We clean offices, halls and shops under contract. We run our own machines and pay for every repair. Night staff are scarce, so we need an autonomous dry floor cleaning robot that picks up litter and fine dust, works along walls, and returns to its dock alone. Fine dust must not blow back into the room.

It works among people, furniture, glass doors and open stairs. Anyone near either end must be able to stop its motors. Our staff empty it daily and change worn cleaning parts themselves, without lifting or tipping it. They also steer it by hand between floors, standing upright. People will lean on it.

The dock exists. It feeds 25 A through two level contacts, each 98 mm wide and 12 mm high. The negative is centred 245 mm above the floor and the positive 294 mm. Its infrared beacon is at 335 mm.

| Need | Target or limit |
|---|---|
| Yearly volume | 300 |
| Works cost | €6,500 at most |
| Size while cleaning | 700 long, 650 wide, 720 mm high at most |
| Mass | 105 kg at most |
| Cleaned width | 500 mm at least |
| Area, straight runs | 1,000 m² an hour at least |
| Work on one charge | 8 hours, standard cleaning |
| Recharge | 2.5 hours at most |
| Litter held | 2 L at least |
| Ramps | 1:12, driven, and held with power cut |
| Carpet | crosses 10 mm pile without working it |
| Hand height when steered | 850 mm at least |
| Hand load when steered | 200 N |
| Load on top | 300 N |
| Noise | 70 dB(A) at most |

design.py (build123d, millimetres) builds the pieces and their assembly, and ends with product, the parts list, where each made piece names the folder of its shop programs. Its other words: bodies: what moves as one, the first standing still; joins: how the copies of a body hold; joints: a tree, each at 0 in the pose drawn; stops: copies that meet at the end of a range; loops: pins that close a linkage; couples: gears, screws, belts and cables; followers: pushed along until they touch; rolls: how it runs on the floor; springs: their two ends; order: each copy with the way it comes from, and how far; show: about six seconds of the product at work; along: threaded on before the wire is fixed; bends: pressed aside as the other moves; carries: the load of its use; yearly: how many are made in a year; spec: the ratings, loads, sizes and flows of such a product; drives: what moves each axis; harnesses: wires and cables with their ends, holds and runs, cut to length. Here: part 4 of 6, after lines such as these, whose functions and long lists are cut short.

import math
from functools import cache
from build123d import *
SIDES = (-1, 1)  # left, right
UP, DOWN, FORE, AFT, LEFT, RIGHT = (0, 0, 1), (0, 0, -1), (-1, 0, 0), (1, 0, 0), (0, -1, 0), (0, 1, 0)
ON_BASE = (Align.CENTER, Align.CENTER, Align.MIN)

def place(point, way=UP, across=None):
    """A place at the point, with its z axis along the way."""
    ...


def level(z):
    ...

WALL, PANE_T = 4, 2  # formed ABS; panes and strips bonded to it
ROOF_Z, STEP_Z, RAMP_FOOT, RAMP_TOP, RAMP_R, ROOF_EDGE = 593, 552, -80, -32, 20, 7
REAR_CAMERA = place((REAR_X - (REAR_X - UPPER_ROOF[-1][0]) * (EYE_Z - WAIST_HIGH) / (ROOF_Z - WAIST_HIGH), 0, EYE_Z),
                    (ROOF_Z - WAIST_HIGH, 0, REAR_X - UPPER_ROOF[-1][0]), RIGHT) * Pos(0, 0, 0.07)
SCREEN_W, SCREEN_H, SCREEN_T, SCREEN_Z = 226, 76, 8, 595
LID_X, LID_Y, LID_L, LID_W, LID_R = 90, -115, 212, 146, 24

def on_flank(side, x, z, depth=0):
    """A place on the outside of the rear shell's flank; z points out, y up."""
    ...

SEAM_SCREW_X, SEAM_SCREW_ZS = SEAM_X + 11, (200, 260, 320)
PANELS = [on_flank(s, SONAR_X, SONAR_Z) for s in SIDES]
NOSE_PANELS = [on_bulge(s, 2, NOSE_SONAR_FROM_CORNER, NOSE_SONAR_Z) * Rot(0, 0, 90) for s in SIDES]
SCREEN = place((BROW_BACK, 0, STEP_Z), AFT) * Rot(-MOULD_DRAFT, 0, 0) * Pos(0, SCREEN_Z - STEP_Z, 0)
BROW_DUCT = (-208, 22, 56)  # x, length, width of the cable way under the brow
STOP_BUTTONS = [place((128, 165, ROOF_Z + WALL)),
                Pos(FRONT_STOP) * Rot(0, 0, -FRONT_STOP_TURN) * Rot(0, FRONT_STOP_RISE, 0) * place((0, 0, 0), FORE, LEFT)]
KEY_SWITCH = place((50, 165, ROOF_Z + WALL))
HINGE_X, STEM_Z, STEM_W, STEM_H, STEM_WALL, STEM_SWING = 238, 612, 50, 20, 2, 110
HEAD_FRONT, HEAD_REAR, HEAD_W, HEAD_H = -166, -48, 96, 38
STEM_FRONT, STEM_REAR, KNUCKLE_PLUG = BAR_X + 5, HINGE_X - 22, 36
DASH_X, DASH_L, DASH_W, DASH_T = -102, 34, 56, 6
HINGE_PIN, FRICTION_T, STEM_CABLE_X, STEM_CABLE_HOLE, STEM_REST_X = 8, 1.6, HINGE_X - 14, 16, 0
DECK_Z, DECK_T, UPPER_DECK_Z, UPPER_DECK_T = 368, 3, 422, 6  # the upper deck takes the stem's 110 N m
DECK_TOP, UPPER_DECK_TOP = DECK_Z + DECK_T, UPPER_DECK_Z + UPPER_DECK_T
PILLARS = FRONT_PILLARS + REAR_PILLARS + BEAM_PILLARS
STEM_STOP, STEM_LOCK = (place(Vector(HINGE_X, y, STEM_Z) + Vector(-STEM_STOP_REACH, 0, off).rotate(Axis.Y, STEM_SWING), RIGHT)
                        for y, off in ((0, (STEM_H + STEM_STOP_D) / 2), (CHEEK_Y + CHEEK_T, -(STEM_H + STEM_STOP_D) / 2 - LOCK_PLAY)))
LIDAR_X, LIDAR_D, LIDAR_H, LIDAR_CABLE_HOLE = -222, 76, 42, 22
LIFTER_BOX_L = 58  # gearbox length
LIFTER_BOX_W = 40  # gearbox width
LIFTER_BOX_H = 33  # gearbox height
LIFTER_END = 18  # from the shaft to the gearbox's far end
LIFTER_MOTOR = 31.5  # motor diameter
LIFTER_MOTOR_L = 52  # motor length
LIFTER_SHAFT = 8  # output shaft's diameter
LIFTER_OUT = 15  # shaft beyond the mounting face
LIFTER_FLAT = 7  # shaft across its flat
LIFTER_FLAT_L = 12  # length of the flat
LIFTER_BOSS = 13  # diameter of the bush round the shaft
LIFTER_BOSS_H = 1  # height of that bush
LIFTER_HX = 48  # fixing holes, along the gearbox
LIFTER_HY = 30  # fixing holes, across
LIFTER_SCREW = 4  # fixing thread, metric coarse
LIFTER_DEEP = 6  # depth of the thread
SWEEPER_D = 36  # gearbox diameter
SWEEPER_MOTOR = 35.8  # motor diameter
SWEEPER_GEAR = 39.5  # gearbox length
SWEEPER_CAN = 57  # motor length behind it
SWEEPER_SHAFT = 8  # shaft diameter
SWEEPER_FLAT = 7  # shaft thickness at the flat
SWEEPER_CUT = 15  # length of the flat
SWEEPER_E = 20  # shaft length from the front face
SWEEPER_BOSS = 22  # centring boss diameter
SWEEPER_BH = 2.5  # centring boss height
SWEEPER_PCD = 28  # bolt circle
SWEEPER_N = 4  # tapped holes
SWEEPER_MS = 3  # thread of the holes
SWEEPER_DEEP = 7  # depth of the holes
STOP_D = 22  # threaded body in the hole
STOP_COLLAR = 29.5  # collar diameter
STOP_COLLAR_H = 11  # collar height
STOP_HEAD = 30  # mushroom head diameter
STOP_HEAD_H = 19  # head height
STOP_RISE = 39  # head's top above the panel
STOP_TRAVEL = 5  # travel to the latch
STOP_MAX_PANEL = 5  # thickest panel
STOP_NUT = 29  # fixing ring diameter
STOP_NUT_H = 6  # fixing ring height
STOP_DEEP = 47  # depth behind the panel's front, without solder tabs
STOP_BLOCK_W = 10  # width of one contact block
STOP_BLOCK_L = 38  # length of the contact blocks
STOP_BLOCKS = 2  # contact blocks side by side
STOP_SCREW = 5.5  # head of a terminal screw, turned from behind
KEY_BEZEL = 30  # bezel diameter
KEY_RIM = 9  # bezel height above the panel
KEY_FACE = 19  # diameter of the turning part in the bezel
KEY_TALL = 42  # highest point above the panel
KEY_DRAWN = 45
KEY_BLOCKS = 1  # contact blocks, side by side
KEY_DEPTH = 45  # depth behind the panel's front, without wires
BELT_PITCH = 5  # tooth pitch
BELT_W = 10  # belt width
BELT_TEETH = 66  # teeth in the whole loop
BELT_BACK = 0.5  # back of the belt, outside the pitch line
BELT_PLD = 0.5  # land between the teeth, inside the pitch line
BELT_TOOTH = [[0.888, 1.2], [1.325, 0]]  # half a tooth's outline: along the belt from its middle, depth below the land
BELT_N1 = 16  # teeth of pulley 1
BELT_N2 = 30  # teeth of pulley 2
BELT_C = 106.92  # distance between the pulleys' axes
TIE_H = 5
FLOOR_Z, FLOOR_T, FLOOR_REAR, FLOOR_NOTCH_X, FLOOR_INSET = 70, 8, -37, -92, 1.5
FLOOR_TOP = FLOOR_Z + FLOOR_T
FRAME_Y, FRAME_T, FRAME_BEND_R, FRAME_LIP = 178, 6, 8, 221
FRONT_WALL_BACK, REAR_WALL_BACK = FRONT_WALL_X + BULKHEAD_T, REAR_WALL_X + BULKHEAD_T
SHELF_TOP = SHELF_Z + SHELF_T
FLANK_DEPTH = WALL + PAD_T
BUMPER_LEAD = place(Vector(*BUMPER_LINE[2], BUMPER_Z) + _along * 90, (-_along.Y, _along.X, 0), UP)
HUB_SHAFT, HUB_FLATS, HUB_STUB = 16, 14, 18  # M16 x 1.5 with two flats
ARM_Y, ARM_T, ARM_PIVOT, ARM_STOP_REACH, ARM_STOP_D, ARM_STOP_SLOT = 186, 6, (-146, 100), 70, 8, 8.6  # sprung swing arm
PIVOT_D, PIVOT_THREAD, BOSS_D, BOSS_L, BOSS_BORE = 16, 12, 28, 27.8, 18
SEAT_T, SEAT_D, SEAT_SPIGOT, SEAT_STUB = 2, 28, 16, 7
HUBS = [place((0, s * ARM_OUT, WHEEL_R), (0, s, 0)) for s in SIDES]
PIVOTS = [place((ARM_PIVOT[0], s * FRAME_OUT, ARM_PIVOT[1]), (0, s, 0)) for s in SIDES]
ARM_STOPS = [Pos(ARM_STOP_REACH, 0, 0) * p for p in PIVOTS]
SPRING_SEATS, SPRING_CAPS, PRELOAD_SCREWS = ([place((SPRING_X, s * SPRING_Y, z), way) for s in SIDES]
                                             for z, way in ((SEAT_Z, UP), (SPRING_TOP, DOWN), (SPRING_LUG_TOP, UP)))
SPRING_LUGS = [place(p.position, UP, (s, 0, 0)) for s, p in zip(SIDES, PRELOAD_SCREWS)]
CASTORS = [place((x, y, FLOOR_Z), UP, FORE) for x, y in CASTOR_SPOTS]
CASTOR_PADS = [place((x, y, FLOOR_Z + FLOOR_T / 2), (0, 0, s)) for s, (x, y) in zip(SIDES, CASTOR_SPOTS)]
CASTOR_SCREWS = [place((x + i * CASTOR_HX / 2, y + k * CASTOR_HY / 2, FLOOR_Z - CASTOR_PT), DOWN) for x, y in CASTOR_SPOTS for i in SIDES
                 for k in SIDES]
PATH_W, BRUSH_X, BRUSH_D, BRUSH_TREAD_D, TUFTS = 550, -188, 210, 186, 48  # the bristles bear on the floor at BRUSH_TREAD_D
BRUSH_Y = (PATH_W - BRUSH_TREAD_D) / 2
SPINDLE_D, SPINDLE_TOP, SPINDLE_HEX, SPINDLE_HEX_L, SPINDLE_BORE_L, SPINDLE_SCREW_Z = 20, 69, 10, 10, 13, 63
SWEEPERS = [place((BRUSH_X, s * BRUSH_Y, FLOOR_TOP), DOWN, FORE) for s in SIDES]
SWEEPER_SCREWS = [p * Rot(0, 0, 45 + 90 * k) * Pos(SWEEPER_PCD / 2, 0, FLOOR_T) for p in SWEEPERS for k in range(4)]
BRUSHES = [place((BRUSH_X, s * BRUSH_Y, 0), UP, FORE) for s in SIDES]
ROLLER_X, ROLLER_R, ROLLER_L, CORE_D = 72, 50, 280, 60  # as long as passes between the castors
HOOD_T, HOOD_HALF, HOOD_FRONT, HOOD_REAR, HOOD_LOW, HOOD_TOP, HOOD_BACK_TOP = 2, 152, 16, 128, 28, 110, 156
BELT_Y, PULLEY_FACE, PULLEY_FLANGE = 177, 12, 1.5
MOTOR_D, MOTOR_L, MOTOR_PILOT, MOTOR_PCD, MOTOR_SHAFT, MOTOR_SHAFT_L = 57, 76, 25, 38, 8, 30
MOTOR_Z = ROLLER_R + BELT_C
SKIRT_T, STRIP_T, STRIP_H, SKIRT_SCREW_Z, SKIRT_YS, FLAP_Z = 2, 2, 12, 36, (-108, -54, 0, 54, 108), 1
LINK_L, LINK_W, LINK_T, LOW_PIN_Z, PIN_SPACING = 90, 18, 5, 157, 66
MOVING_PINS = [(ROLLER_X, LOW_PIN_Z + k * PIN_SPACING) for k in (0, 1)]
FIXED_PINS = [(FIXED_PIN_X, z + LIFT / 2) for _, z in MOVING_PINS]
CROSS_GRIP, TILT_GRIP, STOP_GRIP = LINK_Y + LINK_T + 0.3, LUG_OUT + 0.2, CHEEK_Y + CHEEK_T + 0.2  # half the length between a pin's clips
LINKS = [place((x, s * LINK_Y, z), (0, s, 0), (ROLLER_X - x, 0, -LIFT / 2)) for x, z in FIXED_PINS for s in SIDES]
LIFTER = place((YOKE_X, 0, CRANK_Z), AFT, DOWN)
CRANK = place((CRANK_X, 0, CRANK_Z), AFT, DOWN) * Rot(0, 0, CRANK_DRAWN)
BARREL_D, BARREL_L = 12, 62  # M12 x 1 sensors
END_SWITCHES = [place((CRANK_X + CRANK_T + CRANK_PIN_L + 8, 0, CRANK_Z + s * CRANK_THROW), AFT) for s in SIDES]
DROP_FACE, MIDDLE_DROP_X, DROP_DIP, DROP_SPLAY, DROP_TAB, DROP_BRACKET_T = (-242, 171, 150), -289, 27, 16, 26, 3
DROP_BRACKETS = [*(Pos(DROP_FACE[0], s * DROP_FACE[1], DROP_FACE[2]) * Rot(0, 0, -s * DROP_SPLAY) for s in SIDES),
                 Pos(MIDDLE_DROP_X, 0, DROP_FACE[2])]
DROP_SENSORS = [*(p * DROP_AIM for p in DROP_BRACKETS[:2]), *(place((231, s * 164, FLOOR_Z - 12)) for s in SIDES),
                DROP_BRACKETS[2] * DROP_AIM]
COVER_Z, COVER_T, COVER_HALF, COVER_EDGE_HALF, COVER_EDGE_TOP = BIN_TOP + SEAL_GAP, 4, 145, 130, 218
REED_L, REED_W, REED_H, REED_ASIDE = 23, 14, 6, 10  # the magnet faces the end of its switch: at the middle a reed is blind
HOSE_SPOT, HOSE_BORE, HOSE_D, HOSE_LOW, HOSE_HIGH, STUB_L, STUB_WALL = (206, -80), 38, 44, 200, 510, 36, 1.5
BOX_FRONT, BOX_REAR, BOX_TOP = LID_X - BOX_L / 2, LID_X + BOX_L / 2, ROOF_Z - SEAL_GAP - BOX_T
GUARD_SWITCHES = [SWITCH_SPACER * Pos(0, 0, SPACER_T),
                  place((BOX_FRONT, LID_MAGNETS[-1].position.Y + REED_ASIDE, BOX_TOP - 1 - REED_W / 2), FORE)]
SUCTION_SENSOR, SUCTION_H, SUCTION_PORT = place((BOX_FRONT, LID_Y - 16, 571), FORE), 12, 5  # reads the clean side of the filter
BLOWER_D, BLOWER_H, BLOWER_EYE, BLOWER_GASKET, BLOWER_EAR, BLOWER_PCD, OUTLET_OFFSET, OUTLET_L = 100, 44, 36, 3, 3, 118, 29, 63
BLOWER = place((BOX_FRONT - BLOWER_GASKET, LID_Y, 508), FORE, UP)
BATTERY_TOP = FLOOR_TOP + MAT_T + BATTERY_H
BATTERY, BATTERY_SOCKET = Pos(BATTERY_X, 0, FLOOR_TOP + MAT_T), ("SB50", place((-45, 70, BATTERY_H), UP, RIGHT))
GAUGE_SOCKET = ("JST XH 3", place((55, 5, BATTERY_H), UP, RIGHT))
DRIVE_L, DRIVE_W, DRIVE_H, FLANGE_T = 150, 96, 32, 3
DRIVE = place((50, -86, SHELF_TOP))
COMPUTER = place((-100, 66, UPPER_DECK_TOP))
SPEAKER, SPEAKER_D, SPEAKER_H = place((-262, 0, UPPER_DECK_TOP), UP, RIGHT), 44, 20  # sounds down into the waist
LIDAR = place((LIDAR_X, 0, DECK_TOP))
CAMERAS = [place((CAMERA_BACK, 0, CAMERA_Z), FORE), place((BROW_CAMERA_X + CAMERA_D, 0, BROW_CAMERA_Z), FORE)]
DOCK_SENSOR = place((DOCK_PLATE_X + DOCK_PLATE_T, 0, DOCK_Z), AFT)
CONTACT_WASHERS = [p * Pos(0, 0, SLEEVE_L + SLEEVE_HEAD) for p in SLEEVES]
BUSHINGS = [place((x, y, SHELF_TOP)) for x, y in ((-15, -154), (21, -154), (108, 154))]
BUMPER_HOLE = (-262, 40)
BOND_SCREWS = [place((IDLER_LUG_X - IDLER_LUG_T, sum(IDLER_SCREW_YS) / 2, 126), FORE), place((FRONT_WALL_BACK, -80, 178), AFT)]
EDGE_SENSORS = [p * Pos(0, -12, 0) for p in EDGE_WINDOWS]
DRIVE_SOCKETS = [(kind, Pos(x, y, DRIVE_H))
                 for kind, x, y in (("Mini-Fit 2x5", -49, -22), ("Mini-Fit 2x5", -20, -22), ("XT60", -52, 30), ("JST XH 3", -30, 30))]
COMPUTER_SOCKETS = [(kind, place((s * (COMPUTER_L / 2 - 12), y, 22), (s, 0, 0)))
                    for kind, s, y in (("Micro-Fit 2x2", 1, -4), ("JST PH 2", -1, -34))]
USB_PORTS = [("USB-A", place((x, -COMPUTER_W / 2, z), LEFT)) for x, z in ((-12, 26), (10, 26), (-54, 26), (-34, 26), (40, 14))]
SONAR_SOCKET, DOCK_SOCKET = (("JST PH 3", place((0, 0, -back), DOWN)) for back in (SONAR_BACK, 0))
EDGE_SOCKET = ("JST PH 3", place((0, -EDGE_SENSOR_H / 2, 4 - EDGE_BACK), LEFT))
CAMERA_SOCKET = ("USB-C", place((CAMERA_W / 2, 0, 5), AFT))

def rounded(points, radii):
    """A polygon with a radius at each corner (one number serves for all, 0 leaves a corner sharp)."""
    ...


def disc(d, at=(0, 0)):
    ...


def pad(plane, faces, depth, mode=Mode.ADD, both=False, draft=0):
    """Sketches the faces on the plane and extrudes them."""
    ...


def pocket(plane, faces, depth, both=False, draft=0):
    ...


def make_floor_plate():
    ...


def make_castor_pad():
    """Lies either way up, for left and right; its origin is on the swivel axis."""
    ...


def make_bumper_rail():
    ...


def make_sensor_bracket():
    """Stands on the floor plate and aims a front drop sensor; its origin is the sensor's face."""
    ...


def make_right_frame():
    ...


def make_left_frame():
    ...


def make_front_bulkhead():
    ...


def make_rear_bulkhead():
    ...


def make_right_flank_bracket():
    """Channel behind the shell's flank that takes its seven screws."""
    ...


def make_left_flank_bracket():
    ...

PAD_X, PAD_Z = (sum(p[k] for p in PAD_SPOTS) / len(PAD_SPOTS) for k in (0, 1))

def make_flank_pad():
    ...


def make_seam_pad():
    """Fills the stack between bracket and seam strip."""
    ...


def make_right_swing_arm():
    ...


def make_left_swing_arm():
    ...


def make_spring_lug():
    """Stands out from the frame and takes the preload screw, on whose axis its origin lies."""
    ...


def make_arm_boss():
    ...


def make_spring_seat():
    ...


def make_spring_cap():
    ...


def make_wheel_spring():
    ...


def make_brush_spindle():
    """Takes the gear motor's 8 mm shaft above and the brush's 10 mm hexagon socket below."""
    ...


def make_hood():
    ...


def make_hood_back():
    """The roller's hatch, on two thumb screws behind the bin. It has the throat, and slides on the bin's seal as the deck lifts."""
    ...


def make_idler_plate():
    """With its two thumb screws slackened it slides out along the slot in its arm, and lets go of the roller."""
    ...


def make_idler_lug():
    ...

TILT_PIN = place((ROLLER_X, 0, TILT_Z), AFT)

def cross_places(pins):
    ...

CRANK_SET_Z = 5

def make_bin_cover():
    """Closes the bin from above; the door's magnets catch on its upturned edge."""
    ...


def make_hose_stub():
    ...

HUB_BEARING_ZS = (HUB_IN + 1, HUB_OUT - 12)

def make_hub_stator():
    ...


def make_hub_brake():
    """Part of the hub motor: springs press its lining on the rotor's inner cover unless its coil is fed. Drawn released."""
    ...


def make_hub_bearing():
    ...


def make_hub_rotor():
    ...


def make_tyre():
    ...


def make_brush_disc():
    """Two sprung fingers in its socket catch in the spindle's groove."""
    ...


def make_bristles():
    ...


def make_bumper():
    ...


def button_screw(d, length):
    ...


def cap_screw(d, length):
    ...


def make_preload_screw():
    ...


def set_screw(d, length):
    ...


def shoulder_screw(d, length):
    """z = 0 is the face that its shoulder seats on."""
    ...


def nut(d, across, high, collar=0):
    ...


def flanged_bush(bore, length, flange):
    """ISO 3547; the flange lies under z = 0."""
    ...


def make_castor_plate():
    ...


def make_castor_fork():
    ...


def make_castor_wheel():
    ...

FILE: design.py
def make_lifter_gearbox():
    mid = LIFTER_END - LIFTER_BOX_L / 2
    with BuildPart() as gearbox:
        with Locations((mid, 0, -LIFTER_BOX_H / 2)):
            Box(LIFTER_BOX_L, LIFTER_BOX_W, LIFTER_BOX_H)
        fillet(gearbox.edges().filter_by(Axis.Z), 3)
        with BuildSketch(Plane.XY.offset(-2)):
            with Locations((mid, 0)):
                RectangleRounded(LIFTER_BOX_L, LIFTER_BOX_W, 3)
                RectangleRounded(LIFTER_BOX_L - 0.8, LIFTER_BOX_W - 0.8, 2.6, mode=Mode.SUBTRACT)
        extrude(amount=-0.4, mode=Mode.SUBTRACT)  # the joint under the cover plate
        with Locations((0, 0, LIFTER_BOSS_H / 2)):
            Cylinder(LIFTER_BOSS / 2, LIFTER_BOSS_H)
        with Locations((0, 0, -LIFTER_BOX_H / 2)):
            Cylinder(LIFTER_SHAFT / 2 + 0.05, 2 * LIFTER_BOX_H, mode=Mode.SUBTRACT)
        with Locations(*[(mid + x * LIFTER_HX / 2, y * LIFTER_HY / 2, -LIFTER_DEEP / 2) for x in (-1, 1) for y in (-1, 1)]):
            Cylinder(LIFTER_SCREW / 2, LIFTER_DEEP, mode=Mode.SUBTRACT)
    return gearbox.part


def make_lifter_motor():
    back = LIFTER_END - LIFTER_BOX_L - LIFTER_MOTOR_L
    with BuildPart() as motor:
        with Locations(Location((back + LIFTER_MOTOR_L / 2, 0, -LIFTER_BOX_H / 2), (0, 90, 0))):
            Cylinder(LIFTER_MOTOR / 2, LIFTER_MOTOR_L)
        fillet(motor.faces().sort_by(Axis.X)[0].edges(), 1.5)
        with Locations(Location((back - 1.2, 0, -LIFTER_BOX_H / 2), (0, 90, 0))):
            Cylinder(LIFTER_MOTOR * 0.2, 2.4)  # the rear bearing
    return motor.part


def make_lifter_tags():
    back = LIFTER_END - LIFTER_BOX_L - LIFTER_MOTOR_L
    with BuildPart() as tags:
        with Locations((back - 4, LIFTER_MOTOR * 0.33, -LIFTER_BOX_H / 2), (back - 4, -LIFTER_MOTOR * 0.33, -LIFTER_BOX_H / 2)):
            Box(8, 0.5, 2.8)
            Cylinder(0.6, 3, rotation=(90, 0, 0), mode=Mode.SUBTRACT)
    return tags.part


def make_lifter_shaft():
    with BuildPart() as shaft:
        with Locations((0, 0, (LIFTER_OUT - LIFTER_BOX_H) / 2)):
            Cylinder(LIFTER_SHAFT / 2, LIFTER_OUT + LIFTER_BOX_H)
        chamfer(shaft.edges().filter_by(GeomType.CIRCLE), 0.4)
        with Locations((LIFTER_FLAT, 0, LIFTER_OUT - LIFTER_FLAT_L / 2)):
            Box(LIFTER_SHAFT, LIFTER_SHAFT, LIFTER_FLAT_L, mode=Mode.SUBTRACT)
    return shaft.part


def make_sweeper_gearbox():
    with BuildPart() as box:
        with Locations((0, 0, -SWEEPER_GEAR / 2)):
            Cylinder(SWEEPER_D / 2, SWEEPER_GEAR)
        chamfer(box.edges(), 0.4)
        with BuildSketch(Plane.XY.offset(-SWEEPER_DEEP - 1), Plane.XY.offset(2 - SWEEPER_GEAR)):
            Circle(SWEEPER_D / 2)
            Circle(SWEEPER_D / 2 - 0.4, mode=Mode.SUBTRACT)
        extrude(amount=0.5, mode=Mode.SUBTRACT)  # joints of front cover, ring gear and motor flange
        with Locations((0, 0, SWEEPER_BH / 2)):
            Cylinder(SWEEPER_BOSS / 2, SWEEPER_BH)
        with PolarLocations(SWEEPER_PCD / 2, SWEEPER_N, 45):
            Cylinder(SWEEPER_MS / 2, 2 * SWEEPER_DEEP, mode=Mode.SUBTRACT)
        Cylinder(SWEEPER_SHAFT / 2 + 0.1, 2 * SWEEPER_DEEP, mode=Mode.SUBTRACT)
    return box.part


def make_sweeper_motor():
    end = -SWEEPER_GEAR - SWEEPER_CAN
    with BuildPart() as motor:
        with Locations((0, 0, end + SWEEPER_CAN / 2)):
            Cylinder(SWEEPER_MOTOR / 2, SWEEPER_CAN)
        fillet(motor.edges().group_by(Axis.Z)[0], SWEEPER_MOTOR * 0.03)
        with Locations((0, 0, end + SWEEPER_CAN * 0.45)):
            Cylinder(SWEEPER_MOTOR / 2 + 0.08, SWEEPER_CAN * 0.6)  # flux ring rolled round the can
        with Locations((0, 0, end - 1)):
            Cylinder(SWEEPER_MOTOR * 0.16, 2)  # rear bearing
        with Locations((SWEEPER_MOTOR * 0.33, 0, end - 2.5), (-SWEEPER_MOTOR * 0.33, 0, end - 2.5)):
            Box(0.5, SWEEPER_MOTOR * 0.09, 7)  # terminals
    return motor.part


def make_sweeper_shaft():
    with BuildPart() as shaft:
        with Locations((0, 0, (SWEEPER_E - SWEEPER_DEEP) / 2)):
            Cylinder(SWEEPER_SHAFT / 2, SWEEPER_E + SWEEPER_DEEP)
        chamfer(shaft.edges().group_by(Axis.Z)[-1], 0.4)
        with Locations((SWEEPER_FLAT, 0, SWEEPER_E - SWEEPER_CUT / 2)):
            Box(SWEEPER_SHAFT, SWEEPER_SHAFT, SWEEPER_CUT, mode=Mode.SUBTRACT)  # the flat
    return shaft.part


def latch_seat(z):
    """Bore and groove in the end of a 22 mm barrel, for the contact carrier's latches."""
    pocket(level(z), disc(16), 11)
    pocket(level(z + 8), disc(17.2), 2.5)


def latches(z):
    for s in SIDES:
        pad(Plane.XZ, rounded([(s * r, z + h) for r, h in ((6.6, 0), (7.7, 0), (7.7, 8.05), (8.35, 8.05), (7.5, 10), (6.6, 10))], 0), 1.5,
            both=True)


def make_stop_body():
    with BuildPart() as body:
        Cylinder(STOP_COLLAR / 2, STOP_COLLAR_H, align=ON_BASE)
        fillet(body.edges().group_by(Axis.Z)[-1], 1.2)
        Cylinder(STOP_D / 2, STOP_MAX_PANEL + STOP_NUT_H + 2, rotation=(180, 0, 0), align=ON_BASE)
        with Locations((0, 0, STOP_COLLAR_H)):
            Cylinder(0.41 * STOP_D + 0.15, 2 * STOP_TRAVEL + 2, mode=Mode.SUBTRACT)  # the head's stem slides here
        latch_seat(-STOP_MAX_PANEL - STOP_NUT_H - 2)
    return body.part


def make_stop_head():
    with BuildPart() as head:
        with Locations((0, 0, STOP_RISE - STOP_HEAD_H / 2)):
            Cylinder(STOP_HEAD / 2, STOP_HEAD_H)
        fillet(head.edges().group_by(Axis.Z)[-1], 0.5 * STOP_HEAD_H)
        fillet(head.edges().group_by(Axis.Z)[0], 1.5)
        with Locations((0, 0, STOP_COLLAR_H - 0.8)):
            Cylinder(0.41 * STOP_D, STOP_RISE - STOP_COLLAR_H - 2, align=ON_BASE)
        with BuildSketch(Plane.XY.offset(STOP_RISE)):  # arrows that show the way to turn
            for a in (0, 120, 240):
                SlotArc(CenterArc((0, 0), 0.19 * STOP_HEAD, a, 60), 0.035 * STOP_HEAD)
                with Locations(Location((0.19 * STOP_HEAD * math.cos(math.radians(a)), 0.19 * STOP_HEAD * math.sin(math.radians(a)), 0),
                                        (0, 0, a + 30))):
                    RegularPolygon(0.07 * STOP_HEAD, 3)
        extrude(amount=-0.7, mode=Mode.SUBTRACT)
    return head.part


def make_stop_nut():
    with BuildPart() as nut:
        with Locations((0, 0, -WALL - STOP_NUT_H / 2)):
            Cylinder(STOP_NUT / 2, STOP_NUT_H)
            with PolarLocations(STOP_NUT / 2, 12):
                Cylinder(0.05 * STOP_NUT, STOP_NUT_H, mode=Mode.SUBTRACT)
            Cylinder(STOP_D / 2, STOP_NUT_H, mode=Mode.SUBTRACT)
    return nut.part


def make_stop_contacts():
    top = -STOP_MAX_PANEL - STOP_NUT_H - 2
    with BuildPart() as contacts:
        with Locations((0, 0, top - 3)):
            Box(STOP_COLLAR, STOP_COLLAR, 6)  # coupling on the body's end
        fillet(contacts.edges().filter_by(Axis.Z), 2)
        latches(top)
        with Locations((0, 0, (top - 6 - STOP_DEEP) / 2)):
            with GridLocations(STOP_BLOCK_W, 0, STOP_BLOCKS, 1):
                Box(STOP_BLOCK_W - 0.3, STOP_BLOCK_L, STOP_DEEP + top - 6)
        with GridLocations(STOP_BLOCK_W, STOP_BLOCK_L, STOP_BLOCKS, 2):
            with Locations((0, 0, 8 - STOP_DEEP)):
                Box(4.5, 12, 4.5, mode=Mode.SUBTRACT)  # the wire goes in at the block's end
        with GridLocations(STOP_BLOCK_W, STOP_BLOCK_L - 10, STOP_BLOCKS, 2):
            with Locations((0, 0, -STOP_DEEP)):
                Cylinder(STOP_SCREW / 2 + 0.5, 6, mode=Mode.SUBTRACT)
            with Locations((0, 0, 2.2 - STOP_DEEP)):
                Cylinder(STOP_SCREW / 2, 2.4)  # terminal screw, sunk
            with Locations((0, 0, 1 - STOP_DEEP)):
                Box(STOP_SCREW, 1, 1.6, mode=Mode.SUBTRACT)
    return contacts.part


def make_key_head():
    with BuildPart() as head:
        with Locations((0, 0, KEY_RIM / 2)):
            Cylinder(KEY_BEZEL / 2, KEY_RIM)
        chamfer(head.edges().group_by(Axis.Z)[-1], 1.5)
        with Locations((0, 0, -8)):
            Cylinder(11, 16)  # M22 barrel through the panel
        with Locations((0, 11.5, -0.4 * WALL)):
            Box(3, 2.4, 0.8 * WALL)  # lug that sits in the hole's notch
        with Locations((0, 0, KEY_RIM / 2 + 1)):
            Cylinder(KEY_FACE / 2 + 0.15, KEY_RIM - 2, mode=Mode.SUBTRACT)  # pocket for the turning part
        latch_seat(-16)
    return head.part


def make_key_nut():
    with BuildPart() as nut:
        with Locations((0, 0, -WALL - 2.5)):
            Cylinder(14.3, 5)
            Cylinder(11, 5, mode=Mode.SUBTRACT)
            with PolarLocations(14.6, 12):
                Cylinder(1.2, 5, mode=Mode.SUBTRACT)  # grips for the ring spanner
    return nut.part


def make_key_lock():
    with BuildPart() as lock:
        with Locations((0, 0, KEY_RIM / 2 + 1.75)):
            Cylinder(KEY_FACE / 2, KEY_RIM - 0.5)
        chamfer(lock.edges().group_by(Axis.Z)[-1], 0.6)
        with Locations((0, 0, (KEY_RIM + KEY_TALL) / 2 - 6)):
            Box(2, 8, KEY_TALL - KEY_RIM - 12)  # the key's blade
        with BuildSketch(Plane.YZ):
            with Locations((0, KEY_TALL - 10)):
                RectangleRounded(24, 20, 7)
            with Locations((0, KEY_TALL - 5)):
                Circle(2.5, mode=Mode.SUBTRACT)  # for a key ring
        extrude(amount=1, both=True)
    return lock.part.rotate(Axis.Z, KEY_DRAWN)


def make_key_contacts():
    deep = KEY_DEPTH - 20
    with BuildPart() as block:
        with Locations((0, 0, -16)):
            Box(30, 34, 8)  # carrier, clamped on the barrel
        with Locations((0, 0, -14)):
            Cylinder(11.05, 4, mode=Mode.SUBTRACT)
        latches(-16)
        with Locations((0, 0, -20 - deep / 2)):
            with GridLocations(20, 1, KEY_BLOCKS, 1):
                Box(9.8, 40, deep)
        with Locations((0, 0, -KEY_DEPTH)):
            with GridLocations(20, 30, KEY_BLOCKS, 2):
                Cylinder(3.3, 8, mode=Mode.SUBTRACT)
        with Locations((0, 0, -KEY_DEPTH + 3)):
            with GridLocations(20, 30, KEY_BLOCKS, 2):
                Cylinder(2.9, 2)  # terminal screws
                with Locations((0, 0, -1)):
                    Box(5, 0.8, 1.2, mode=Mode.SUBTRACT)
        with Locations((0, 0, -KEY_DEPTH + 8)):
            with GridLocations(20, 40, KEY_BLOCKS, 2):
                Box(5, 8, 4, mode=Mode.SUBTRACT)  # wire entries
    return block.part


def belt_point(s, h):
    """The point that lies s along the loop, clockwise from the top of pulley 1, and h outside the pitch line."""
    r1, r2 = BELT_N1 * BELT_PITCH / (2 * math.pi), BELT_N2 * BELT_PITCH / (2 * math.pi)
    a = math.asin((r1 - r2) / BELT_C)
    run = BELT_C * math.cos(a)
    if s < run:  # upper run
        return (r1 + h) * math.sin(a) + s * math.cos(a), (r1 + h) * math.cos(a) - s * math.sin(a)
    s -= run
    if s < r2 * (math.pi - 2 * a):  # round pulley 2
        t = math.pi / 2 - a - s / r2
        return BELT_C + (r2 + h) * math.cos(t), (r2 + h) * math.sin(t)
    s -= r2 * (math.pi - 2 * a)
    if s < run:  # lower run
        return BELT_C + (r2 + h) * math.sin(a) - s * math.cos(a), -(r2 + h) * math.cos(a) - s * math.sin(a)
    t = a - math.pi / 2 - (s - run) / r1  # round pulley 1
    return (r1 + h) * math.cos(t), (r1 + h) * math.sin(t)


def make_belt():
    half = [(u, -BELT_PLD - depth) for u, depth in BELT_TOOTH]
    inside = [belt_point((k + 0.5) * BELT_PITCH + u, h) for k in range(BELT_TEETH) for u, h in [(-u, h) for u, h in half[::-1]] + half]
    a = math.asin((BELT_N1 - BELT_N2) * BELT_PITCH / (2 * math.pi * BELT_C))
    r1, r2 = [n * BELT_PITCH / (2 * math.pi) + BELT_BACK for n in (BELT_N1, BELT_N2)]
    top1, top2 = (r1 * math.sin(a), r1 * math.cos(a)), (BELT_C + r2 * math.sin(a), r2 * math.cos(a))
    with BuildPart() as belt:
        with BuildLine(Plane.XY.offset(-BELT_W / 2)) as back:  # the smooth back
            Line(top1, top2)
            ThreePointArc(top2, (BELT_C + r2, 0), (top2[0], -top2[1]))
            Line((top2[0], -top2[1]), (top1[0], -top1[1]))
            ThreePointArc((top1[0], -top1[1]), (-r1, 0), top1)
        extrude(Face(back.wire(), [Wire.make_polygon([(x, y, -BELT_W / 2) for x, y in inside])]), amount=BELT_W, dir=(0, 0, 1))
    return belt.part


# ---------------------------------------------------------------- wiring
def sensor(name):
    return ["+12S", "GND", name]


PLUGS = {  # the power board's connectors, with their nets from pin 1 on
    "J1": ["BAT", "GND"],
    "J2": ["GND", "DOCK"],
    "J3": ["GND", "+24W"],
    "J4": ["CANH", "CANL", "GND"],
    "J5": [*sensor("LEFT_DROP"), *sensor("LEFT_EDGE"), *sensor("LEFT_NOSE"), *sensor("MIDDLE_DROP")],
    "J6": [*sensor("RIGHT_DROP"), *sensor("RIGHT_EDGE"), *sensor("RIGHT_NOSE"), "GND", "BUMPER"],
    "J7": [*sensor("LEFT_SONAR"), *sensor("RIGHT_SONAR")],
    "J8": ["+24R", "GND", "ROLLER_SPEED", "ROLLER_TACH"],
    "J9": ["LIFT_A", "LIFT_B"],
    "J10": [*sensor("LIFT_DOWN"), *sensor("LIFT_UP"), *sensor("LEFT_REAR_DROP"), *sensor("RIGHT_REAR_DROP"), "STOP_3", "STOP_COIL"],
    "J11": ["+12S", "LAMPS", "+12S", "LAMPS"],
    "J12": ["AUX", "GND", "DOCKED"],
    "J13": ["+12V", "GND", "CANH", "CANL"],
    "J14": ["+24F", "GND", "BLOWER_SPEED", "BLOWER_TACH"],
    "J15": ["KEY", "+24K", "+24K", "STOP_1", "GND", "SENSE_LINK"],
    "J16": ["+12S", "GND", "CANH", "CANL"],
    "J18": ["STOP_1", "STOP_2", "SENSE_LINK", "STOPPED", "STOP_2", "STOP_3", *sensor("SUCTION")],
    "J19": ["LEFT_BRUSH_A", "LEFT_BRUSH_B", "RIGHT_BRUSH_A", "RIGHT_BRUSH_B"],
    "J20": ["CANH", "CANL", "GND"],
}
TIE_MOUNTS = []  # (copy that it is stuck to, place)


def tie(host, foot, normal, along, bundle=5):
    TIE_MOUNTS.append((f"{host}-1", place(foot, normal, along)))
    return {"tie": f"Tie mount-{len(TIE_MOUNTS)}", "at": Vector(foot) + Vector(normal) * (TIE_H + bundle / 2 + 0.3), "along": along}


def header(ref, **more):
    return {"board": "Power board-1", "ref": ref, **more}


def end(copy, by, at, out, **more):
    return {"on": copy, "by": by, "at": at, "out": out, **more}


def plug(copy, where, socket, **more):
    """A plug in one of a bought unit's sockets."""
    kind, mouth = socket[0], Plane(where * socket[1])
    return end(copy, kind, mouth.origin, mouth.z_dir, row=mouth.x_dir, **more)


def from_board(ref, **branches):
    """Wires from a connector's pins in turn; each branch lists (size and colour, amps) for the pins at its end."""
    pins = [(name, k, *core) for name, cores in branches.items() for k, core in enumerate(cores, 1)]
    return [[net, f"board.{n}", f"{name}.{k}", size, amps] for n, (net, (name, k, size, amps)) in enumerate(zip(PLUGS[ref], pins), 1)]


def pair(size, amps):
    return [(f"{size} red", amps), (f"{size} black", amps)]


SENSOR_CORES = [("AWG26 brown", 0.05), ("AWG26 blue", 0.05), ("AWG26 black", 0.01)]
SIGNALS = [("AWG22 yellow", 0.01), ("AWG22 green", 0.01)]
CHAIN_CORES = 2 * [("AWG22 yellow", 0.1)]
STOP_CORES = CHAIN_CORES + 2 * [("AWG22 white", 0.01)]


def harness(name, after, ends, holds, runs, wires=None, **more):
    return {"name": name, "after": after, "ends": ends, "holds": holds, "runs": runs, **({"wires": wires} if wires else {}), **more}


def covered(cover, *via):
    return {"via": list(via), "cover": cover}


def hub_lead(k, word, holds, *via):
    """The crimped contacts pass the arm and the shaft's nut before their housing goes on; the wheel unit then comes off with its plug."""
    cores = [*((net, f"AWG16 silicone {colour}", 7) for net, colour in zip("UVW", ("yellow", "green", "blue"))),
             *((net, f"AWG26 flex {colour}", 0.05)
               for net, colour in zip(("5V", "0V", "A", "B", "Z"), ("red", "black", "white", "grey", "orange"))),
             ("BRAKE_A", "AWG26 flex brown", 0.4), ("BRAKE_B", "AWG26 flex violet", 0.4)]
    shaft = Plane(HUBS[k - 1] * place((0, 0, -HUB_STUB), DOWN))
    ends = {"hub": end(f"Hub stator-{k}", "lead", shaft.origin, shaft.z_dir, pitch=1),
            "drive": plug("Wheel drive-1", DRIVE, DRIVE_SOCKETS[k - 1], keyed="by a coding rib", fitted_in_place=True)}
    return harness(f"{word} hub motor", "Wheel drive screw-1", ends, holds, [covered("braid", "hub", *via, "drive")],
                   [[f"{word.upper()}_{net}", f"hub.{n}", f"drive.{n}", size, amps] for n, (net, size, amps) in enumerate(cores, 1)])


def front_loom(k, s, word, ref, *way_there, **holds):
    """Drop sensor, edge sensor and nose sonar of one side; the left one also has the middle drop sensor, the right one the bumper."""
    frame, inward = f"{word} frame", (0, -s, 0)
    ends = {"board": header(ref),
            "drop": sensor_tail(f"Drop sensor-{k}", DROP_SENSORS[k - 1]),
            "edge": plug(f"Edge sensor-{k}", EDGE_SENSORS[k - 1], EDGE_SOCKET),
            "sonar": plug(f"Ultrasonic sensor-{k + 2}", NOSE_PANELS[k - 1], SONAR_SOCKET, keyed="by a red housing")}
    holds.update(a=tie(frame, (-78, s * FRAME_Y, 290), inward, (-1, 0, -1)), b=tie(frame, (-128, s * FRAME_Y, 235), inward, (-1, 0, -1)),
                 c=tie("Floor plate", (-188, s * 146, FLOOR_TOP), UP, FORE, 4),
                 d=tie("Floor plate", (-240, s * 120, FLOOR_TOP), UP, inward, 4))
    runs = [covered("braid", "board", *way_there, "a", 78, "b", 180, [-155, s * 150, 130], "c"),
            ["b", 92, "drop"], ["c", 70, "d", 150, [-258, s * 120, 110], "edge"], ["d", 140, [-240, s * 85, 125], "sonar"]]
    branches = {"drop": SENSOR_CORES, "edge": SENSOR_CORES, "sonar": SENSOR_CORES}
    if s > 0:
        ends["bumper"], branches["bumper"] = inline("JST SM 2", BUMPER_PLUG, RIGHT, "Bumper lead.loom", "Bumper strip-1"), SENSOR_CORES[1:]
        runs.append(["d", 35, "bumper"])
    else:
        ends["middle"], branches["middle"] = sensor_tail("Drop sensor-5", DROP_SENSORS[4]), SENSOR_CORES
        holds["e"] = tie("Floor plate", (-240, -55, FLOOR_TOP), UP, inward, 3)
        runs.append(["d", 66, "e", 150, [-232, -25, 175], "middle"])
    return harness(f"Front {word.lower()} loom", "Bumper strip-1", ends, holds, runs, from_board(ref, **branches))


def brush_tags(k, s):
    """Red goes to the other tag on the left motor, so that the brushes turn against each other."""
    return end(f"Brush motor-{k}", "solder", (BRUSH_X, s * BRUSH_Y, FLOOR_TOP + SWEEPER_GEAR + SWEEPER_CAN + 5), UP, row=(s, 0, 0),
               pitch=0.66 * SWEEPER_MOTOR)


def reed_lead(k):
    return end(f"Guard switch-{k}", "lead", (GUARD_SWITCHES[k - 1] * Pos(REED_L / 2, 0, REED_H / 2)).position, RIGHT)


def usb(name, after, port, device, holds, *via):
    return harness(name, after, {"device": device, "computer": plug("Computer-1", COMPUTER, USB_PORTS[port], keyed="any port serves")},
                   holds, [["device", *via, "computer"]],
                   cables=[{"kind": "USB cable", "d": 3.5, "from": "device", "to": "computer", "amps": 0.6}])


def stop_terminals(k, side):
    """Both contact blocks of a stop button, from one end."""
    mouth = Plane(STOP_BUTTONS[k - 1] * place((0, side * STOP_BLOCK_L / 2, 8 - STOP_DEEP), (0, side, 0)))
    return end(f"Stop button contacts-{k}", "ferrule", mouth.origin, mouth.z_dir, row=mouth.x_dir, pitch=STOP_BLOCK_W)


def key_terminal(side):
    return end("Key switch contacts-1", "ferrule", (KEY_SWITCH * Pos(0, side * 20, 8 - KEY_DEPTH)).position, (0, side, 0))


def inline(kind, at, out, other, after="@top"):
    """Half of a plug pair where sub-assemblies part."""
    return {"by": kind, "at": at, "out": out, "mates": other, "after": after}


BUMPER_PLUG = (-242, 75, FLOOR_TOP + 7)
TOP_PLUG, STEM_PLUG = (125, 55, 560), (196, 78, 575)  # the top and its stem are wired on the bench, and plugged as they go on
FRONT_STOP_PLUG = (-45, 185, 535)
DASH_CORES = [*pair("AWG26 flex", 0.05), ("AWG26 flex yellow", 0.01), ("AWG26 flex green", 0.01)]
STOP_WIRES = [("KEY", "body.1", "key_in.1", "red", 1.6), ("+24K", "body.2", "key_out.1", "orange", 1.6),
              ("+24K", "body.3", "rear_in.1", "yellow", 0.1), ("STOP_1", "body.4", "rear_out.1", "yellow", 0.1),
              ("GND", "body.5", "rear_in.2", "white", 0.01), ("SENSE_LINK", "body.6", "rear_out.2", "white", 0.01)]


def sensor_tail(copy, where):
    tail = Plane(where * Pos(0, 0, BARREL_L))
    return end(copy, "lead", tail.origin, tail.z_dir)


# Rails
#   BAT, +24V  battery 25.6 V 50 Ah with its BMS and fuse, plugged in last; F1 30 A. K2 joins the dock contacts (25 A)
#              once the dock is seen and its voltage is right. An ideal diode (U10) lies between them and K2: the pack never
#              feeds the contacts, and without the charger K2 drops. The BMS counts the charge, and reports it over CAN (J20)
#   +24K       F2 3 A and the key switch: 12 V converter and stop circuit
#   WAKE, AUX  the dock, through F8 0.5 A, feeds K2's coil, and by diodes shared with +12V (F9 0.5 A) the controller and the dock sensor:
#              a flat or switched-off robot charges
#   +24M       stop relays K1 and K3 in series; their coils run through both stop buttons and the switches of lid and drawer, so each
#              of these cuts every motor while the computer stays on. K1 and K4 close first and precharge the rail past K3; at rest
#              both ways are open twice. Voltage behind K1, or a sudden rise of the rail, shows a welded contact.
#              The controller U3 holds K3 and the supervisor U8 holds K1, each by pulses into a 20 ms watchdog (U9).
#              Both read the safety edge and all drop sensors
#   +12V, +12S U1, 5 A: computer 2.5 A, which gives USB 5 V; through F6 1.5 A the sensors, lamps and dash. +3V3: U2, controller
# Loads, with driver or input and cable
#   hub motors, encoders  wheel drive on F7 20 A (J3, 12 A) and CAN (J4); the two hub motor leads
#   holding brakes        outputs of the wheel drive, in the same leads. Without +24M they close and hold 114 N; a 1:12 ramp pulls 76.
#                         A dash button frees them for pushing; a dead robot is pushed against them with 130 N
#   roller motor, blower  their own drivers on F3 7.5 A (J8) and F4 5 A (J14), with speed and tacho lines; their leads
#   side brushes, lift    bridges U5, U6 and U7 on F5 4 A; brush leads (J19) and lift lead (J9); the worm holds the deck
#   drop and edge sensors, bumper, lift end sensors, sonars, dock sensor: clamped and filtered inputs; J5, J6, J10, J7, J12
#   suction sensor        J18: too little for the blower's speed is a missing bag or filter, too much a full bag or a blocked sieve or hose
#   rear stop and key J15; front stop and lid J18; drawer J10 (the roller's hatch comes off only with the drawer out)
#   lamps Q4, J11; dash CAN, J16; computer J13; lidar, cameras and screen on its USB ports; speaker on its amplifier
HARNESSES = [
    harness("Battery leads", "Strap screw-1",
            {"board": header("J1"), "pack": plug("Battery-1", BATTERY, BATTERY_SOCKET, after="Stem lock pin-1")},
            {"a": tie("Battery", (-82, 112, BATTERY_TOP), UP, FORE, 9.5)}, [["board", 48, "a", 150, [-160, 80, 345], "pack"]],
            from_board("J1", pack=pair("6 mm2 silicone", 25))),
    harness("Battery gauge lead", "Strap screw-1",
            {"board": header("J20", keyed="either CAN socket serves"), "pack": plug("Battery-1", BATTERY, GAUGE_SOCKET)}, {},
            [covered("twisted", "board", 170, [-30, 15, 345], "pack")], from_board("J20", pack=[*SIGNALS, ("AWG22 black", 0.01)])),
    harness("Dock leads", "@mid deck",
            {"board": header("J2"),
             **{name: end(f"Contact screw-{k}", "ring M5", CONTACT_WASHERS[k - 1].position, RIGHT, row=FORE)
                for k, name in ((2, "minus"), (4, "plus"))}}, {},
            [["board", 175, "plus"], ["board", 185, "minus"]],
            from_board("J2", minus=[("6 mm2 silicone black", 25)], plus=[("6 mm2 silicone red", 25)])),
    harness("Wheel drive supply", "Wheel drive screw-1", {"board": header("J3"), "drive": plug("Wheel drive-1", DRIVE, DRIVE_SOCKETS[2])},
            {},
            [["board", 125, "drive"]], from_board("J3", drive=pair("AWG12 silicone", 12)[::-1])),
    harness("Wheel drive CAN", "Wheel drive screw-1",
            {"board": header("J4", keyed="either CAN socket serves"), "drive": plug("Wheel drive-1", DRIVE, DRIVE_SOCKETS[3])}, {},
            [covered("twisted", "board", 125, [8, -10, 335], "drive")], from_board("J4", drive=[*SIGNALS, ("AWG22 black", 0.01)])),
    hub_lead(1, "Left", {"a": tie("Front bulkhead", (FRONT_WALL_BACK, -150, 200), AFT, UP, 8)}, 170, [-15, -125, 115], "a", 185,
             BUSHINGS[0].position),
    hub_lead(2, "Right", {"a": tie("Front bulkhead", (FRONT_WALL_BACK, 60, 115), AFT, LEFT, 8),
                          "b": tie("Front bulkhead", (FRONT_WALL_BACK, -50, 115), AFT, LEFT, 8),
                          "c": tie("Front bulkhead", (FRONT_WALL_BACK, -100, 180), AFT, UP, 8)}, 150, "a", 112, "b", 95, "c", 225,
             BUSHINGS[1].position),
    harness("Roller motor lead", "Wheel drive screw-1",
            {"board": header("J8"),
             "motor": end("Roller motor-1", "lead", (ROLLER_X - MOTOR_D / 2, HOOD_HALF - MOTOR_L + 20, MOTOR_Z), FORE)},
            {"a": tie("Right frame", (60, FRAME_Y, 245), LEFT, AFT)},
            [covered("braid", "motor", 180, [0, 135, 200], "a", 170, BUSHINGS[2].position, "board")],
            from_board("J8", motor=[*pair("AWG18 silicone", 4.2), ("AWG24 flex yellow", 0.01), ("AWG24 flex green", 0.01)])),
    harness("Deck bond", "Bond screw-2",
            {name: end(f"Bond screw-{k}", "ring M4", p.position, UP, row=Plane(p).z_dir, after=f"Bond screw-{k}")
             for k, (name, p) in enumerate(zip(("deck", "frame"), BOND_SCREWS), 1)}, {},
            [["deck", 240, [30, -88, 235], "frame"]], [["FRAME", "deck.1", "frame.1", "AWG18 silicone green", 0.01]]),
    harness("Lift lead", "Wheel drive screw-1",
            {"board": header("J9"),
             "motor": end("Lift motor tags-1", "spade 2.8",
                          (LIFTER * Pos(LIFTER_END - LIFTER_BOX_L - LIFTER_MOTOR_L - 2, 0, -LIFTER_BOX_H / 2)).position, UP, row=RIGHT,
                          pitch=0.66 * LIFTER_MOTOR)}, {},
            [["board", 75, "motor"]], from_board("J9", motor=pair("AWG22", 0.6))),
    front_loom(1, -1, "Left", "J5", 90, "shelf", 195, shelf=tie("Shelf", (-30, -10, SHELF_TOP), UP, LEFT)),
    front_loom(2, 1, "Right", "J6", 125),
    harness("Brush leads", "Bumper strip-1", {"board": header("J19"), "left": brush_tags(1, -1), "right": brush_tags(2, 1)},
            {"a": tie("Battery", (-75, -70, BATTERY_TOP), UP, LEFT, 3),
             **{name: tie(f"{word} frame", (-125, s * FRAME_Y, 300), (0, -s, 0), (-1, 0, -1), 3)
                for name, s, word in (("b", -1, "Left"), ("c", 1, "Right"))}},
            [covered("twisted", "board", 150, "a", 135, "b", 145, "left"),
             covered("twisted", "board", 210, [-65, 110, 345], "c", 145, "right")],
            from_board("J19", left=pair("AWG22", 0.8), right=pair("AWG22", 0.8))),
    harness("Bumper lead", "Bumper strip-1",
            {"edge": end("Bumper strip-1", "lead", BUMPER_LEAD.position, Plane(BUMPER_LEAD).z_dir),
             "loom": inline("JST SM 2", BUMPER_PLUG, LEFT, "Front right loom.bumper", "Bumper strip-1")}, {},
            [covered("sleeve", "edge", 78, [*BUMPER_HOLE, FLOOR_Z], [*BUMPER_HOLE, FLOOR_TOP], "loom")],
            [[net, f"loom.{k}", f"edge.{k}", *core] for k, (net, core) in enumerate(zip(PLUGS["J6"][-2:], SENSOR_CORES[1:]), 1)]),

    harness("Rear sensor loom", "Wheel drive screw-1",
            {"board": header("J10"), "down": sensor_tail("Lift end sensor-1", END_SWITCHES[0]),
             "up": sensor_tail("Lift end sensor-2", END_SWITCHES[1]),
             "left": sensor_tail("Drop sensor-3", DROP_SENSORS[2]), "right": sensor_tail("Drop sensor-4", DROP_SENSORS[3]),
             "drawer": reed_lead(1)},
            {"a": tie("Rear bulkhead", (REAR_WALL_BACK, 63, 232), AFT, DOWN),
             "b": tie("Rear bulkhead", (REAR_WALL_BACK, 130, 210), AFT, RIGHT, 3),
             "c": tie("Bin cover", (185, -20, COVER_Z + COVER_T), UP, LEFT, 3),
             "d": tie("Rear bulkhead", (REAR_WALL_BACK, -130, 210), AFT, LEFT, 3)},
            [covered("braid", "board", 120, [156, 63, 300], "a"), ["a", 90, "down"], ["a", 95, "up"], ["a", 125, [200, 50, 202], "drawer"],
             ["a", 85, "b", 172, [200, 165, 205], "right"], ["a", 110, "c", 125, "d", 172, [200, -165, 205], "left"]],
            from_board("J10", down=SENSOR_CORES, up=SENSOR_CORES, left=SENSOR_CORES, right=SENSOR_CORES, drawer=CHAIN_CORES)),
    harness("Sonar loom", "Wheel drive screw-1",
            {"board": header("J7"), "left": plug("Ultrasonic sensor-1", PANELS[0], SONAR_SOCKET, after="@rear shell"),
             "right": plug("Ultrasonic sensor-2", PANELS[1], SONAR_SOCKET, after="@rear shell")},
            {"a": tie("Wheel drive", (60, -110, SHELF_TOP + DRIVE_H), UP, LEFT, 3), "b": tie("Shelf", (40, 162, SHELF_TOP), UP, RIGHT, 3)},
            [["board", 170, "a", 175, [42, -181, 308], "left"],
             ["board", 175, [85, 75, 320], [45, 130, 305], "b", 115, [38, 181, 295], "right"]],
            from_board("J7", left=SENSOR_CORES, right=SENSOR_CORES)),
    harness("Lamp loom", "@mid deck",
            {"board": header("J11"),
             **{name: {"board": f"Lamp board-{k}", "ref": "J1", "after": "@rear shell"} for k, name in ((1, "left"), (2, "right"))}},
            {name: tie("Mid deck", (160, y, DECK_Z), DOWN, way, 3)
             for name, y, way in (("a", 120, RIGHT), ("b", -20, LEFT), ("c", -120, LEFT))},
            [["board", 110, "a", 110, "right"], ["board", 145, "b", 102, "c", 110, "left"]],
            from_board("J11", left=pair("AWG26", 0.06), right=pair("AWG26", 0.06))),
    harness("Dock sensor lead", "@mid deck", {"board": header("J12"), "eye": plug("Dock sensor-1", DOCK_SENSOR, DOCK_SOCKET)},
            {"a": tie("Mid deck", (200, 15, DECK_Z), DOWN, AFT, 3)},
            [["board", 125, "a", 90, "eye"]], from_board("J12", eye=SENSOR_CORES)),
    harness("Computer lead", "Post screw-1", {"board": header("J13"), "computer": plug("Computer-1", COMPUTER, COMPUTER_SOCKETS[0])}, {},
            [covered("twisted", "board", 175, [12, 62, 425], "computer")], from_board("J13", computer=[*pair("AWG20", 2.5), *SIGNALS])),
    harness("Blower lead", "Box screw-1",
            {"board": header("J14"),
             "blower": end("Blower-1", "lead", (BLOWER * Pos(0, 0, BLOWER_H + 10)).position + Vector(0, 25, 0), RIGHT)},
            {"a": tie("Upper deck", (40, 0, UPPER_DECK_TOP), UP, RIGHT)},
            [covered("braid", "blower", 165, [-20, -40, 470], "a", 180, [45, 55, 410], "board")],
            from_board("J14", blower=[*pair("AWG18", 3.3), *SIGNALS])),
    harness("Key and stop lead", "Box screw-1", {"board": header("J15"), "top": inline("Micro-Fit 2x3", TOP_PLUG, AFT, "Top loom.body")},
            {"a": tie("Upper deck", (145, 110, UPPER_DECK_TOP), UP, AFT)}, [covered("braid", "board", 180, [100, 120, 420], "a", 260, "top")],
            from_board("J15", top=[(f"AWG22 {colour}", amps) for _, a, _, colour, amps in STOP_WIRES if a.startswith("body")])),
    harness("Top loom", "Key switch contacts-1",
            {"body": inline("Micro-Fit 2x3", TOP_PLUG, FORE, "Key and stop lead.top"), "key_in": key_terminal(-1), "key_out": key_terminal(1),
             "rear_in": stop_terminals(1, -1), "rear_out": stop_terminals(1, 1)},
            {"a": tie("Top cover", (88, 90, ROOF_Z), DOWN, RIGHT), "b": tie("Top cover", (88, 178, ROOF_Z), DOWN, RIGHT)},
            [covered("braid", "body", 62, "a"), ["a", 78, "key_in"], ["a", 82, "rear_in"], ["a", 92, "b"], ["b", 68, "key_out"],
             ["b", 72, "rear_out"]],
            [[net, a, b, f"AWG22 {colour}", amps] for net, a, b, colour, amps in STOP_WIRES]),
    harness("Guard loom", "Box screw-1",
            {"board": header("J18"), "stop": inline("JST SM 4", FRONT_STOP_PLUG, AFT, "Front stop lead.body", "@upper shell"),
             "lid": reed_lead(2), "suction": end("Suction sensor-1", "lead", (SUCTION_SENSOR * Pos(8, 0, SUCTION_H)).position, FORE)},
            {"a": tie("Upper deck", (55, 175, UPPER_DECK_TOP), UP, RIGHT), "b": tie("Upper deck", (78, 5, UPPER_DECK_TOP), UP, LEFT),
             "c": tie("Box front", (BOX_FRONT, LID_Y + 52, 571), FORE, LEFT, 4)},
            [["board", 185, [60, 135, 420], "a", 175, [20, 195, 525], "stop"],
             ["board", 180, [76, 50, 420], "b", 195, [40, -30, 490], "c", 28, "lid"], ["c", 70, "suction"]],
            from_board("J18", stop=STOP_CORES, lid=CHAIN_CORES, suction=SENSOR_CORES)),
    harness("Front stop lead", "Stop button contacts-2",
            {"body": inline("JST SM 4", FRONT_STOP_PLUG, FORE, "Guard loom.stop", "@upper shell"),
             "in": stop_terminals(2, -1), "out": stop_terminals(2, 1)},
            {"a": tie("Upper shell", (-105, 172, STEP_Z - WALL), DOWN, FORE, 4)},
            [["body", 55, "a"], ["a", 145, [-165, 165, 480], "in"], ["a", 115, "out"]],
            [[net, f"body.{k}", terminal, *core]
             for k, (net, terminal, core) in enumerate(zip(PLUGS["J18"], ("in.1", "out.1", "in.2", "out.2"), STOP_CORES), 1)]),
    harness("Dash lead", "Box screw-1", {"board": header("J16"), "stem": inline("Micro-Fit 2x2", STEM_PLUG, RIGHT, "Stem lead.body")},
            {"a": tie("Upper deck", (120, 12, UPPER_DECK_TOP), UP, LEFT, 3)},
            [covered("sleeve", "board", 180, [100, 48, 420], "a", 235, [140, 40, 490], [190, 110, 545], "stem")],
            from_board("J16", stem=DASH_CORES)),
    harness("Stem lead", "@stem",
            {"body": inline("Micro-Fit 2x2", STEM_PLUG, LEFT, "Dash lead.stem"),
             "dash": end("Dash-1", "lead", (DASH_X, 0, STEM_Z + HEAD_H / 2 - DASH_T), DOWN)},
            {"a": tie("Top cover", (STEM_PLUG[0], 36, ROOF_Z), DOWN, RIGHT, 3)},
            [covered("sleeve", "dash", 540, [DASH_X + 20, 0, STEM_Z], [STEM_REAR - 10, 0, STEM_Z - 2], [STEM_CABLE_X, 0, ROOF_Z], [215, 0, 570], "a",
                     38, "body")],
            [[net, f"body.{k}", f"dash.{k}", *core] for k, (net, core) in enumerate(zip(PLUGS["J16"], DASH_CORES), 1)]),
    harness("Speaker lead", "Speaker screw-1",
            {"speaker": end("Speaker-1", "lead", (SPEAKER * Pos(0, -SPEAKER_D / 2, SPEAKER_H - 4)).position, AFT),
             "computer": plug("Computer-1", COMPUTER, COMPUTER_SOCKETS[1])}, {},
            [covered("twisted", "speaker", 92, [-205, 15, 458], "computer")],
            [[f"SOUND_{k}", f"speaker.{k}", f"computer.{k}", size, amps] for k, (size, amps) in enumerate(pair("AWG26", 0.6), 1)]),
    usb("Lidar cable", "Post screw-1", 0, end("Lidar-1", "lead", LIDAR.position, DOWN),
        {"a": tie("Mid deck", (-160, -62, DECK_Z), DOWN, AFT, 3.5)}, 132, [LIDAR_X, 0, 350], [-208, -28, 330], "a", 170, [-108, -58, 390],
        [-108, -55, 425]),
    usb("Front camera cable", "Post screw-1", 1, plug("Depth camera-1", CAMERAS[0], CAMERA_SOCKET),
        {"a": tie("Mid deck", (-190, 85, DECK_Z), DOWN, AFT, 3.5), "b": tie("Mid deck", (-98, 15, DECK_Z), DOWN, LEFT, 3.5)},
        90, "a", 135, "b", 180, [-98, -48, 390], [-98, -48, 425]),
    usb("Brow camera cable", "@upper shell", 2, plug("Depth camera-2", CAMERAS[1], CAMERA_SOCKET, after="Depth camera-2"), {}, 290,
        [-220, 80, 585], [BROW_DUCT[0], 15, STEP_Z], [-175, -50, 470]),
    usb("Screen cable", "@upper shell", 3, end("Screen-1", "lead", (SCREEN * Pos(-70, -20, -SCREEN_T)).position, FORE), {}, 240,
        [BROW_DUCT[0], -18, STEP_Z], [-165, -55, 490]),
    usb("Rear camera cable", "@upper shell", 4, end("Rear camera-1", "lead", (REAR_CAMERA * Pos(0, 0, -18)).position, FORE),
        {name: tie("Upper deck", (x, y, UPPER_DECK_TOP), UP, FORE, 3.5) for name, x, y in (("a", 158, -15), ("b", 12, -25))}, 145, "a", 148,
        "b", 87),
]

# ---------------------------------------------------------------- assembly
HERE = Location()
CROSS_PINS = cross_places(MOVING_PINS + FIXED_PINS)
CLIPS = [p * place((0, 0, s * (grip + 0.03)), (0, 0, s))
         for p, grip in [*((p, CROSS_GRIP) for p in CROSS_PINS), (TILT_PIN, TILT_GRIP), (STEM_STOP, STOP_GRIP)] for s in SIDES]
LINK_BUSHES = [p * Pos(x, 0, 0) for p in LINKS for x in (0, LINK_L)]
BOSS_START = 1.1  # a bush's flange lies between the frame and the boss
ARM_BUSHES = [p * place((0, 0, z), way) for p in PIVOTS for z, way in ((BOSS_START, UP), (BOSS_START + BOSS_L, DOWN))]
MOTOR_PULLEY_AT, ROLLER_PULLEY_AT = (place((ROLLER_X, BELT_Y, z), RIGHT) for z in (MOTOR_Z, ROLLER_R))
SENSOR_NUTS = [*(place((REAR_WALL_BACK, 0, p.position.Z), AFT) for p in END_SWITCHES),
               *(p * Pos(0, 0, DROP_TAB + DROP_BRACKET_T) for p in DROP_SENSORS[:2]),
               *(place((p.position.X, p.position.Y, FLOOR_TOP)) for p in DROP_SENSORS[2:4]),
               DROP_SENSORS[4] * Pos(0, 0, DROP_TAB + DROP_BRACKET_T)]
CRANK_SCREW = CRANK * place((LIFTER_SHAFT / 2 - LIFTER_FLAT - 16, 0, CRANK_SET_Z), FORE)
PILLAR_SCREWS = [place((*p, UPPER_DECK_Z), DOWN) for p in PILLARS]


def behind(screw, grip):
    """The place of a screw's nut."""
    return screw * place((0, 0, -grip), DOWN)


def on_hood(x, way):
    return place((x, 0, SKIRT_SCREW_Z), way, (0, way[0], 0))


def pulley_screw(sizes, flat, length):
    """Where a set screw stands in a pulley's hub when its tip is on the shaft's flat."""
    return place((sizes[1] / 2 - flat + length, 0, -PULLEY_FACE / 2 - PULLEY_FLANGE - sizes[3] / 2), AFT)


if __name__ == "__main__":
    def at(places, piece):
        return [p * piece for p in places]

    assembly = Compound(children=[
        HERE * make_floor_plate(),  # Floor plate-1
        HERE * make_left_frame(),  # Left frame-1
        HERE * make_right_frame(),  # Right frame-1
        HERE * make_front_bulkhead(),  # Front bulkhead-1
        HERE * make_rear_bulkhead(),  # Rear bulkhead-1
        *at(CASTOR_PADS, make_castor_pad()),  # Castor pad
        *at(SPRING_LUGS, make_spring_lug()),  # Spring lug
        HERE * make_left_flank_bracket(),  # Left flank bracket-1
        HERE * make_right_flank_bracket(),  # Right flank bracket-1
        HERE * make_bin_cover(),  # Bin cover-1
        Pos(*HOSE_SPOT, COVER_Z) * make_hose_stub(),  # Hose stub-1
        *at([on_flank(s, PAD_X, PAD_Z, FLANK_DEPTH) for s in SIDES], make_flank_pad()),  # Flank pad
        *at([on_flank(s, SEAM_SCREW_X, SEAM_SCREW_ZS[1], FLANK_DEPTH) for s in SIDES], make_seam_pad()),  # Seam pad
        HERE * make_bumper_rail(),  # Bumper rail-1
        HERE * make_bumper(),  # Bumper strip-1
        *at(DROP_BRACKETS, make_sensor_bracket()),  # Sensor bracket
        *at(CASTORS, make_castor_plate()),  # Castor plate
        *at(CASTORS, make_castor_fork()),  # Castor fork
        *at(CASTORS, make_castor_wheel()),  # Castor wheel
        *at(CASTOR_SCREWS, button_screw(6, 10)),  # Castor screw

        HERE * make_left_swing_arm(),  # Left swing arm-1
        HERE * make_right_swing_arm(),  # Right swing arm-1
        *at([p * Pos(0, 0, BOSS_START) for p in PIVOTS], make_arm_boss()),  # Arm boss
        *at(ARM_BUSHES, flanged_bush(PIVOT_D, 12, 24)),  # Arm bush
        *at(PIVOTS, shoulder_screw(PIVOT_D, 30)),  # Arm pivot screw
        *at([behind(p, FRAME_T) for p in PIVOTS], nut(PIVOT_THREAD, 18, 6)),  # Arm pivot nut
        *at(ARM_STOPS, shoulder_screw(ARM_STOP_D, 10)),  # Arm stop screw
        *at(SPRING_SEATS, make_spring_seat()),  # Spring seat
        *at([p * Pos(0, 0, SEAT_T) for p in SPRING_SEATS], make_wheel_spring()),  # Wheel spring
        *at(SPRING_CAPS, make_spring_cap()),  # Spring cap
        *at(PRELOAD_SCREWS, make_preload_screw()),  # Preload screw
        *at(HUBS, make_hub_stator()),  # Hub stator
        *at(HUBS, make_hub_brake()),  # Hub brake
        *at([p * Pos(0, 0, z) for p in HUBS for z in HUB_BEARING_ZS], make_hub_bearing()),  # Hub bearing
        *at(HUBS, make_hub_rotor()),  # Hub rotor
        *at(HUBS, make_tyre()),  # Tyre
        *at([behind(p, ARM_T) for p in HUBS], nut(HUB_SHAFT, 24, 8)),  # Hub nut

        *at(SWEEPERS, make_sweeper_gearbox()),  # Brush gearbox
        *at(SWEEPERS, make_sweeper_motor()),  # Brush motor
        *at(SWEEPERS, make_sweeper_shaft()),  # Brush motor shaft
        *at(SWEEPER_SCREWS, cap_screw(3, 14)),  # Brush motor screw
        *at(BRUSHES, make_brush_spindle()),  # Brush spindle
        *at([p * place((SWEEPER_FLAT - SWEEPER_SHAFT / 2 + 6, 0, SPINDLE_SCREW_Z), AFT) for p in BRUSHES], set_screw(4, 6)),  # Spindle set screw
        *at(BRUSHES, make_brush_disc()),  # Side brush disc
        *at(BRUSHES, make_bristles()),  # Side brush bristles

        HERE * make_hood(),  # Hood-1
        HERE * make_hood_back(),  # Hood back-1
        HERE * make_idler_plate(),  # Idler plate-1
        HERE * make_idler_lug(),  # Idler lug-1
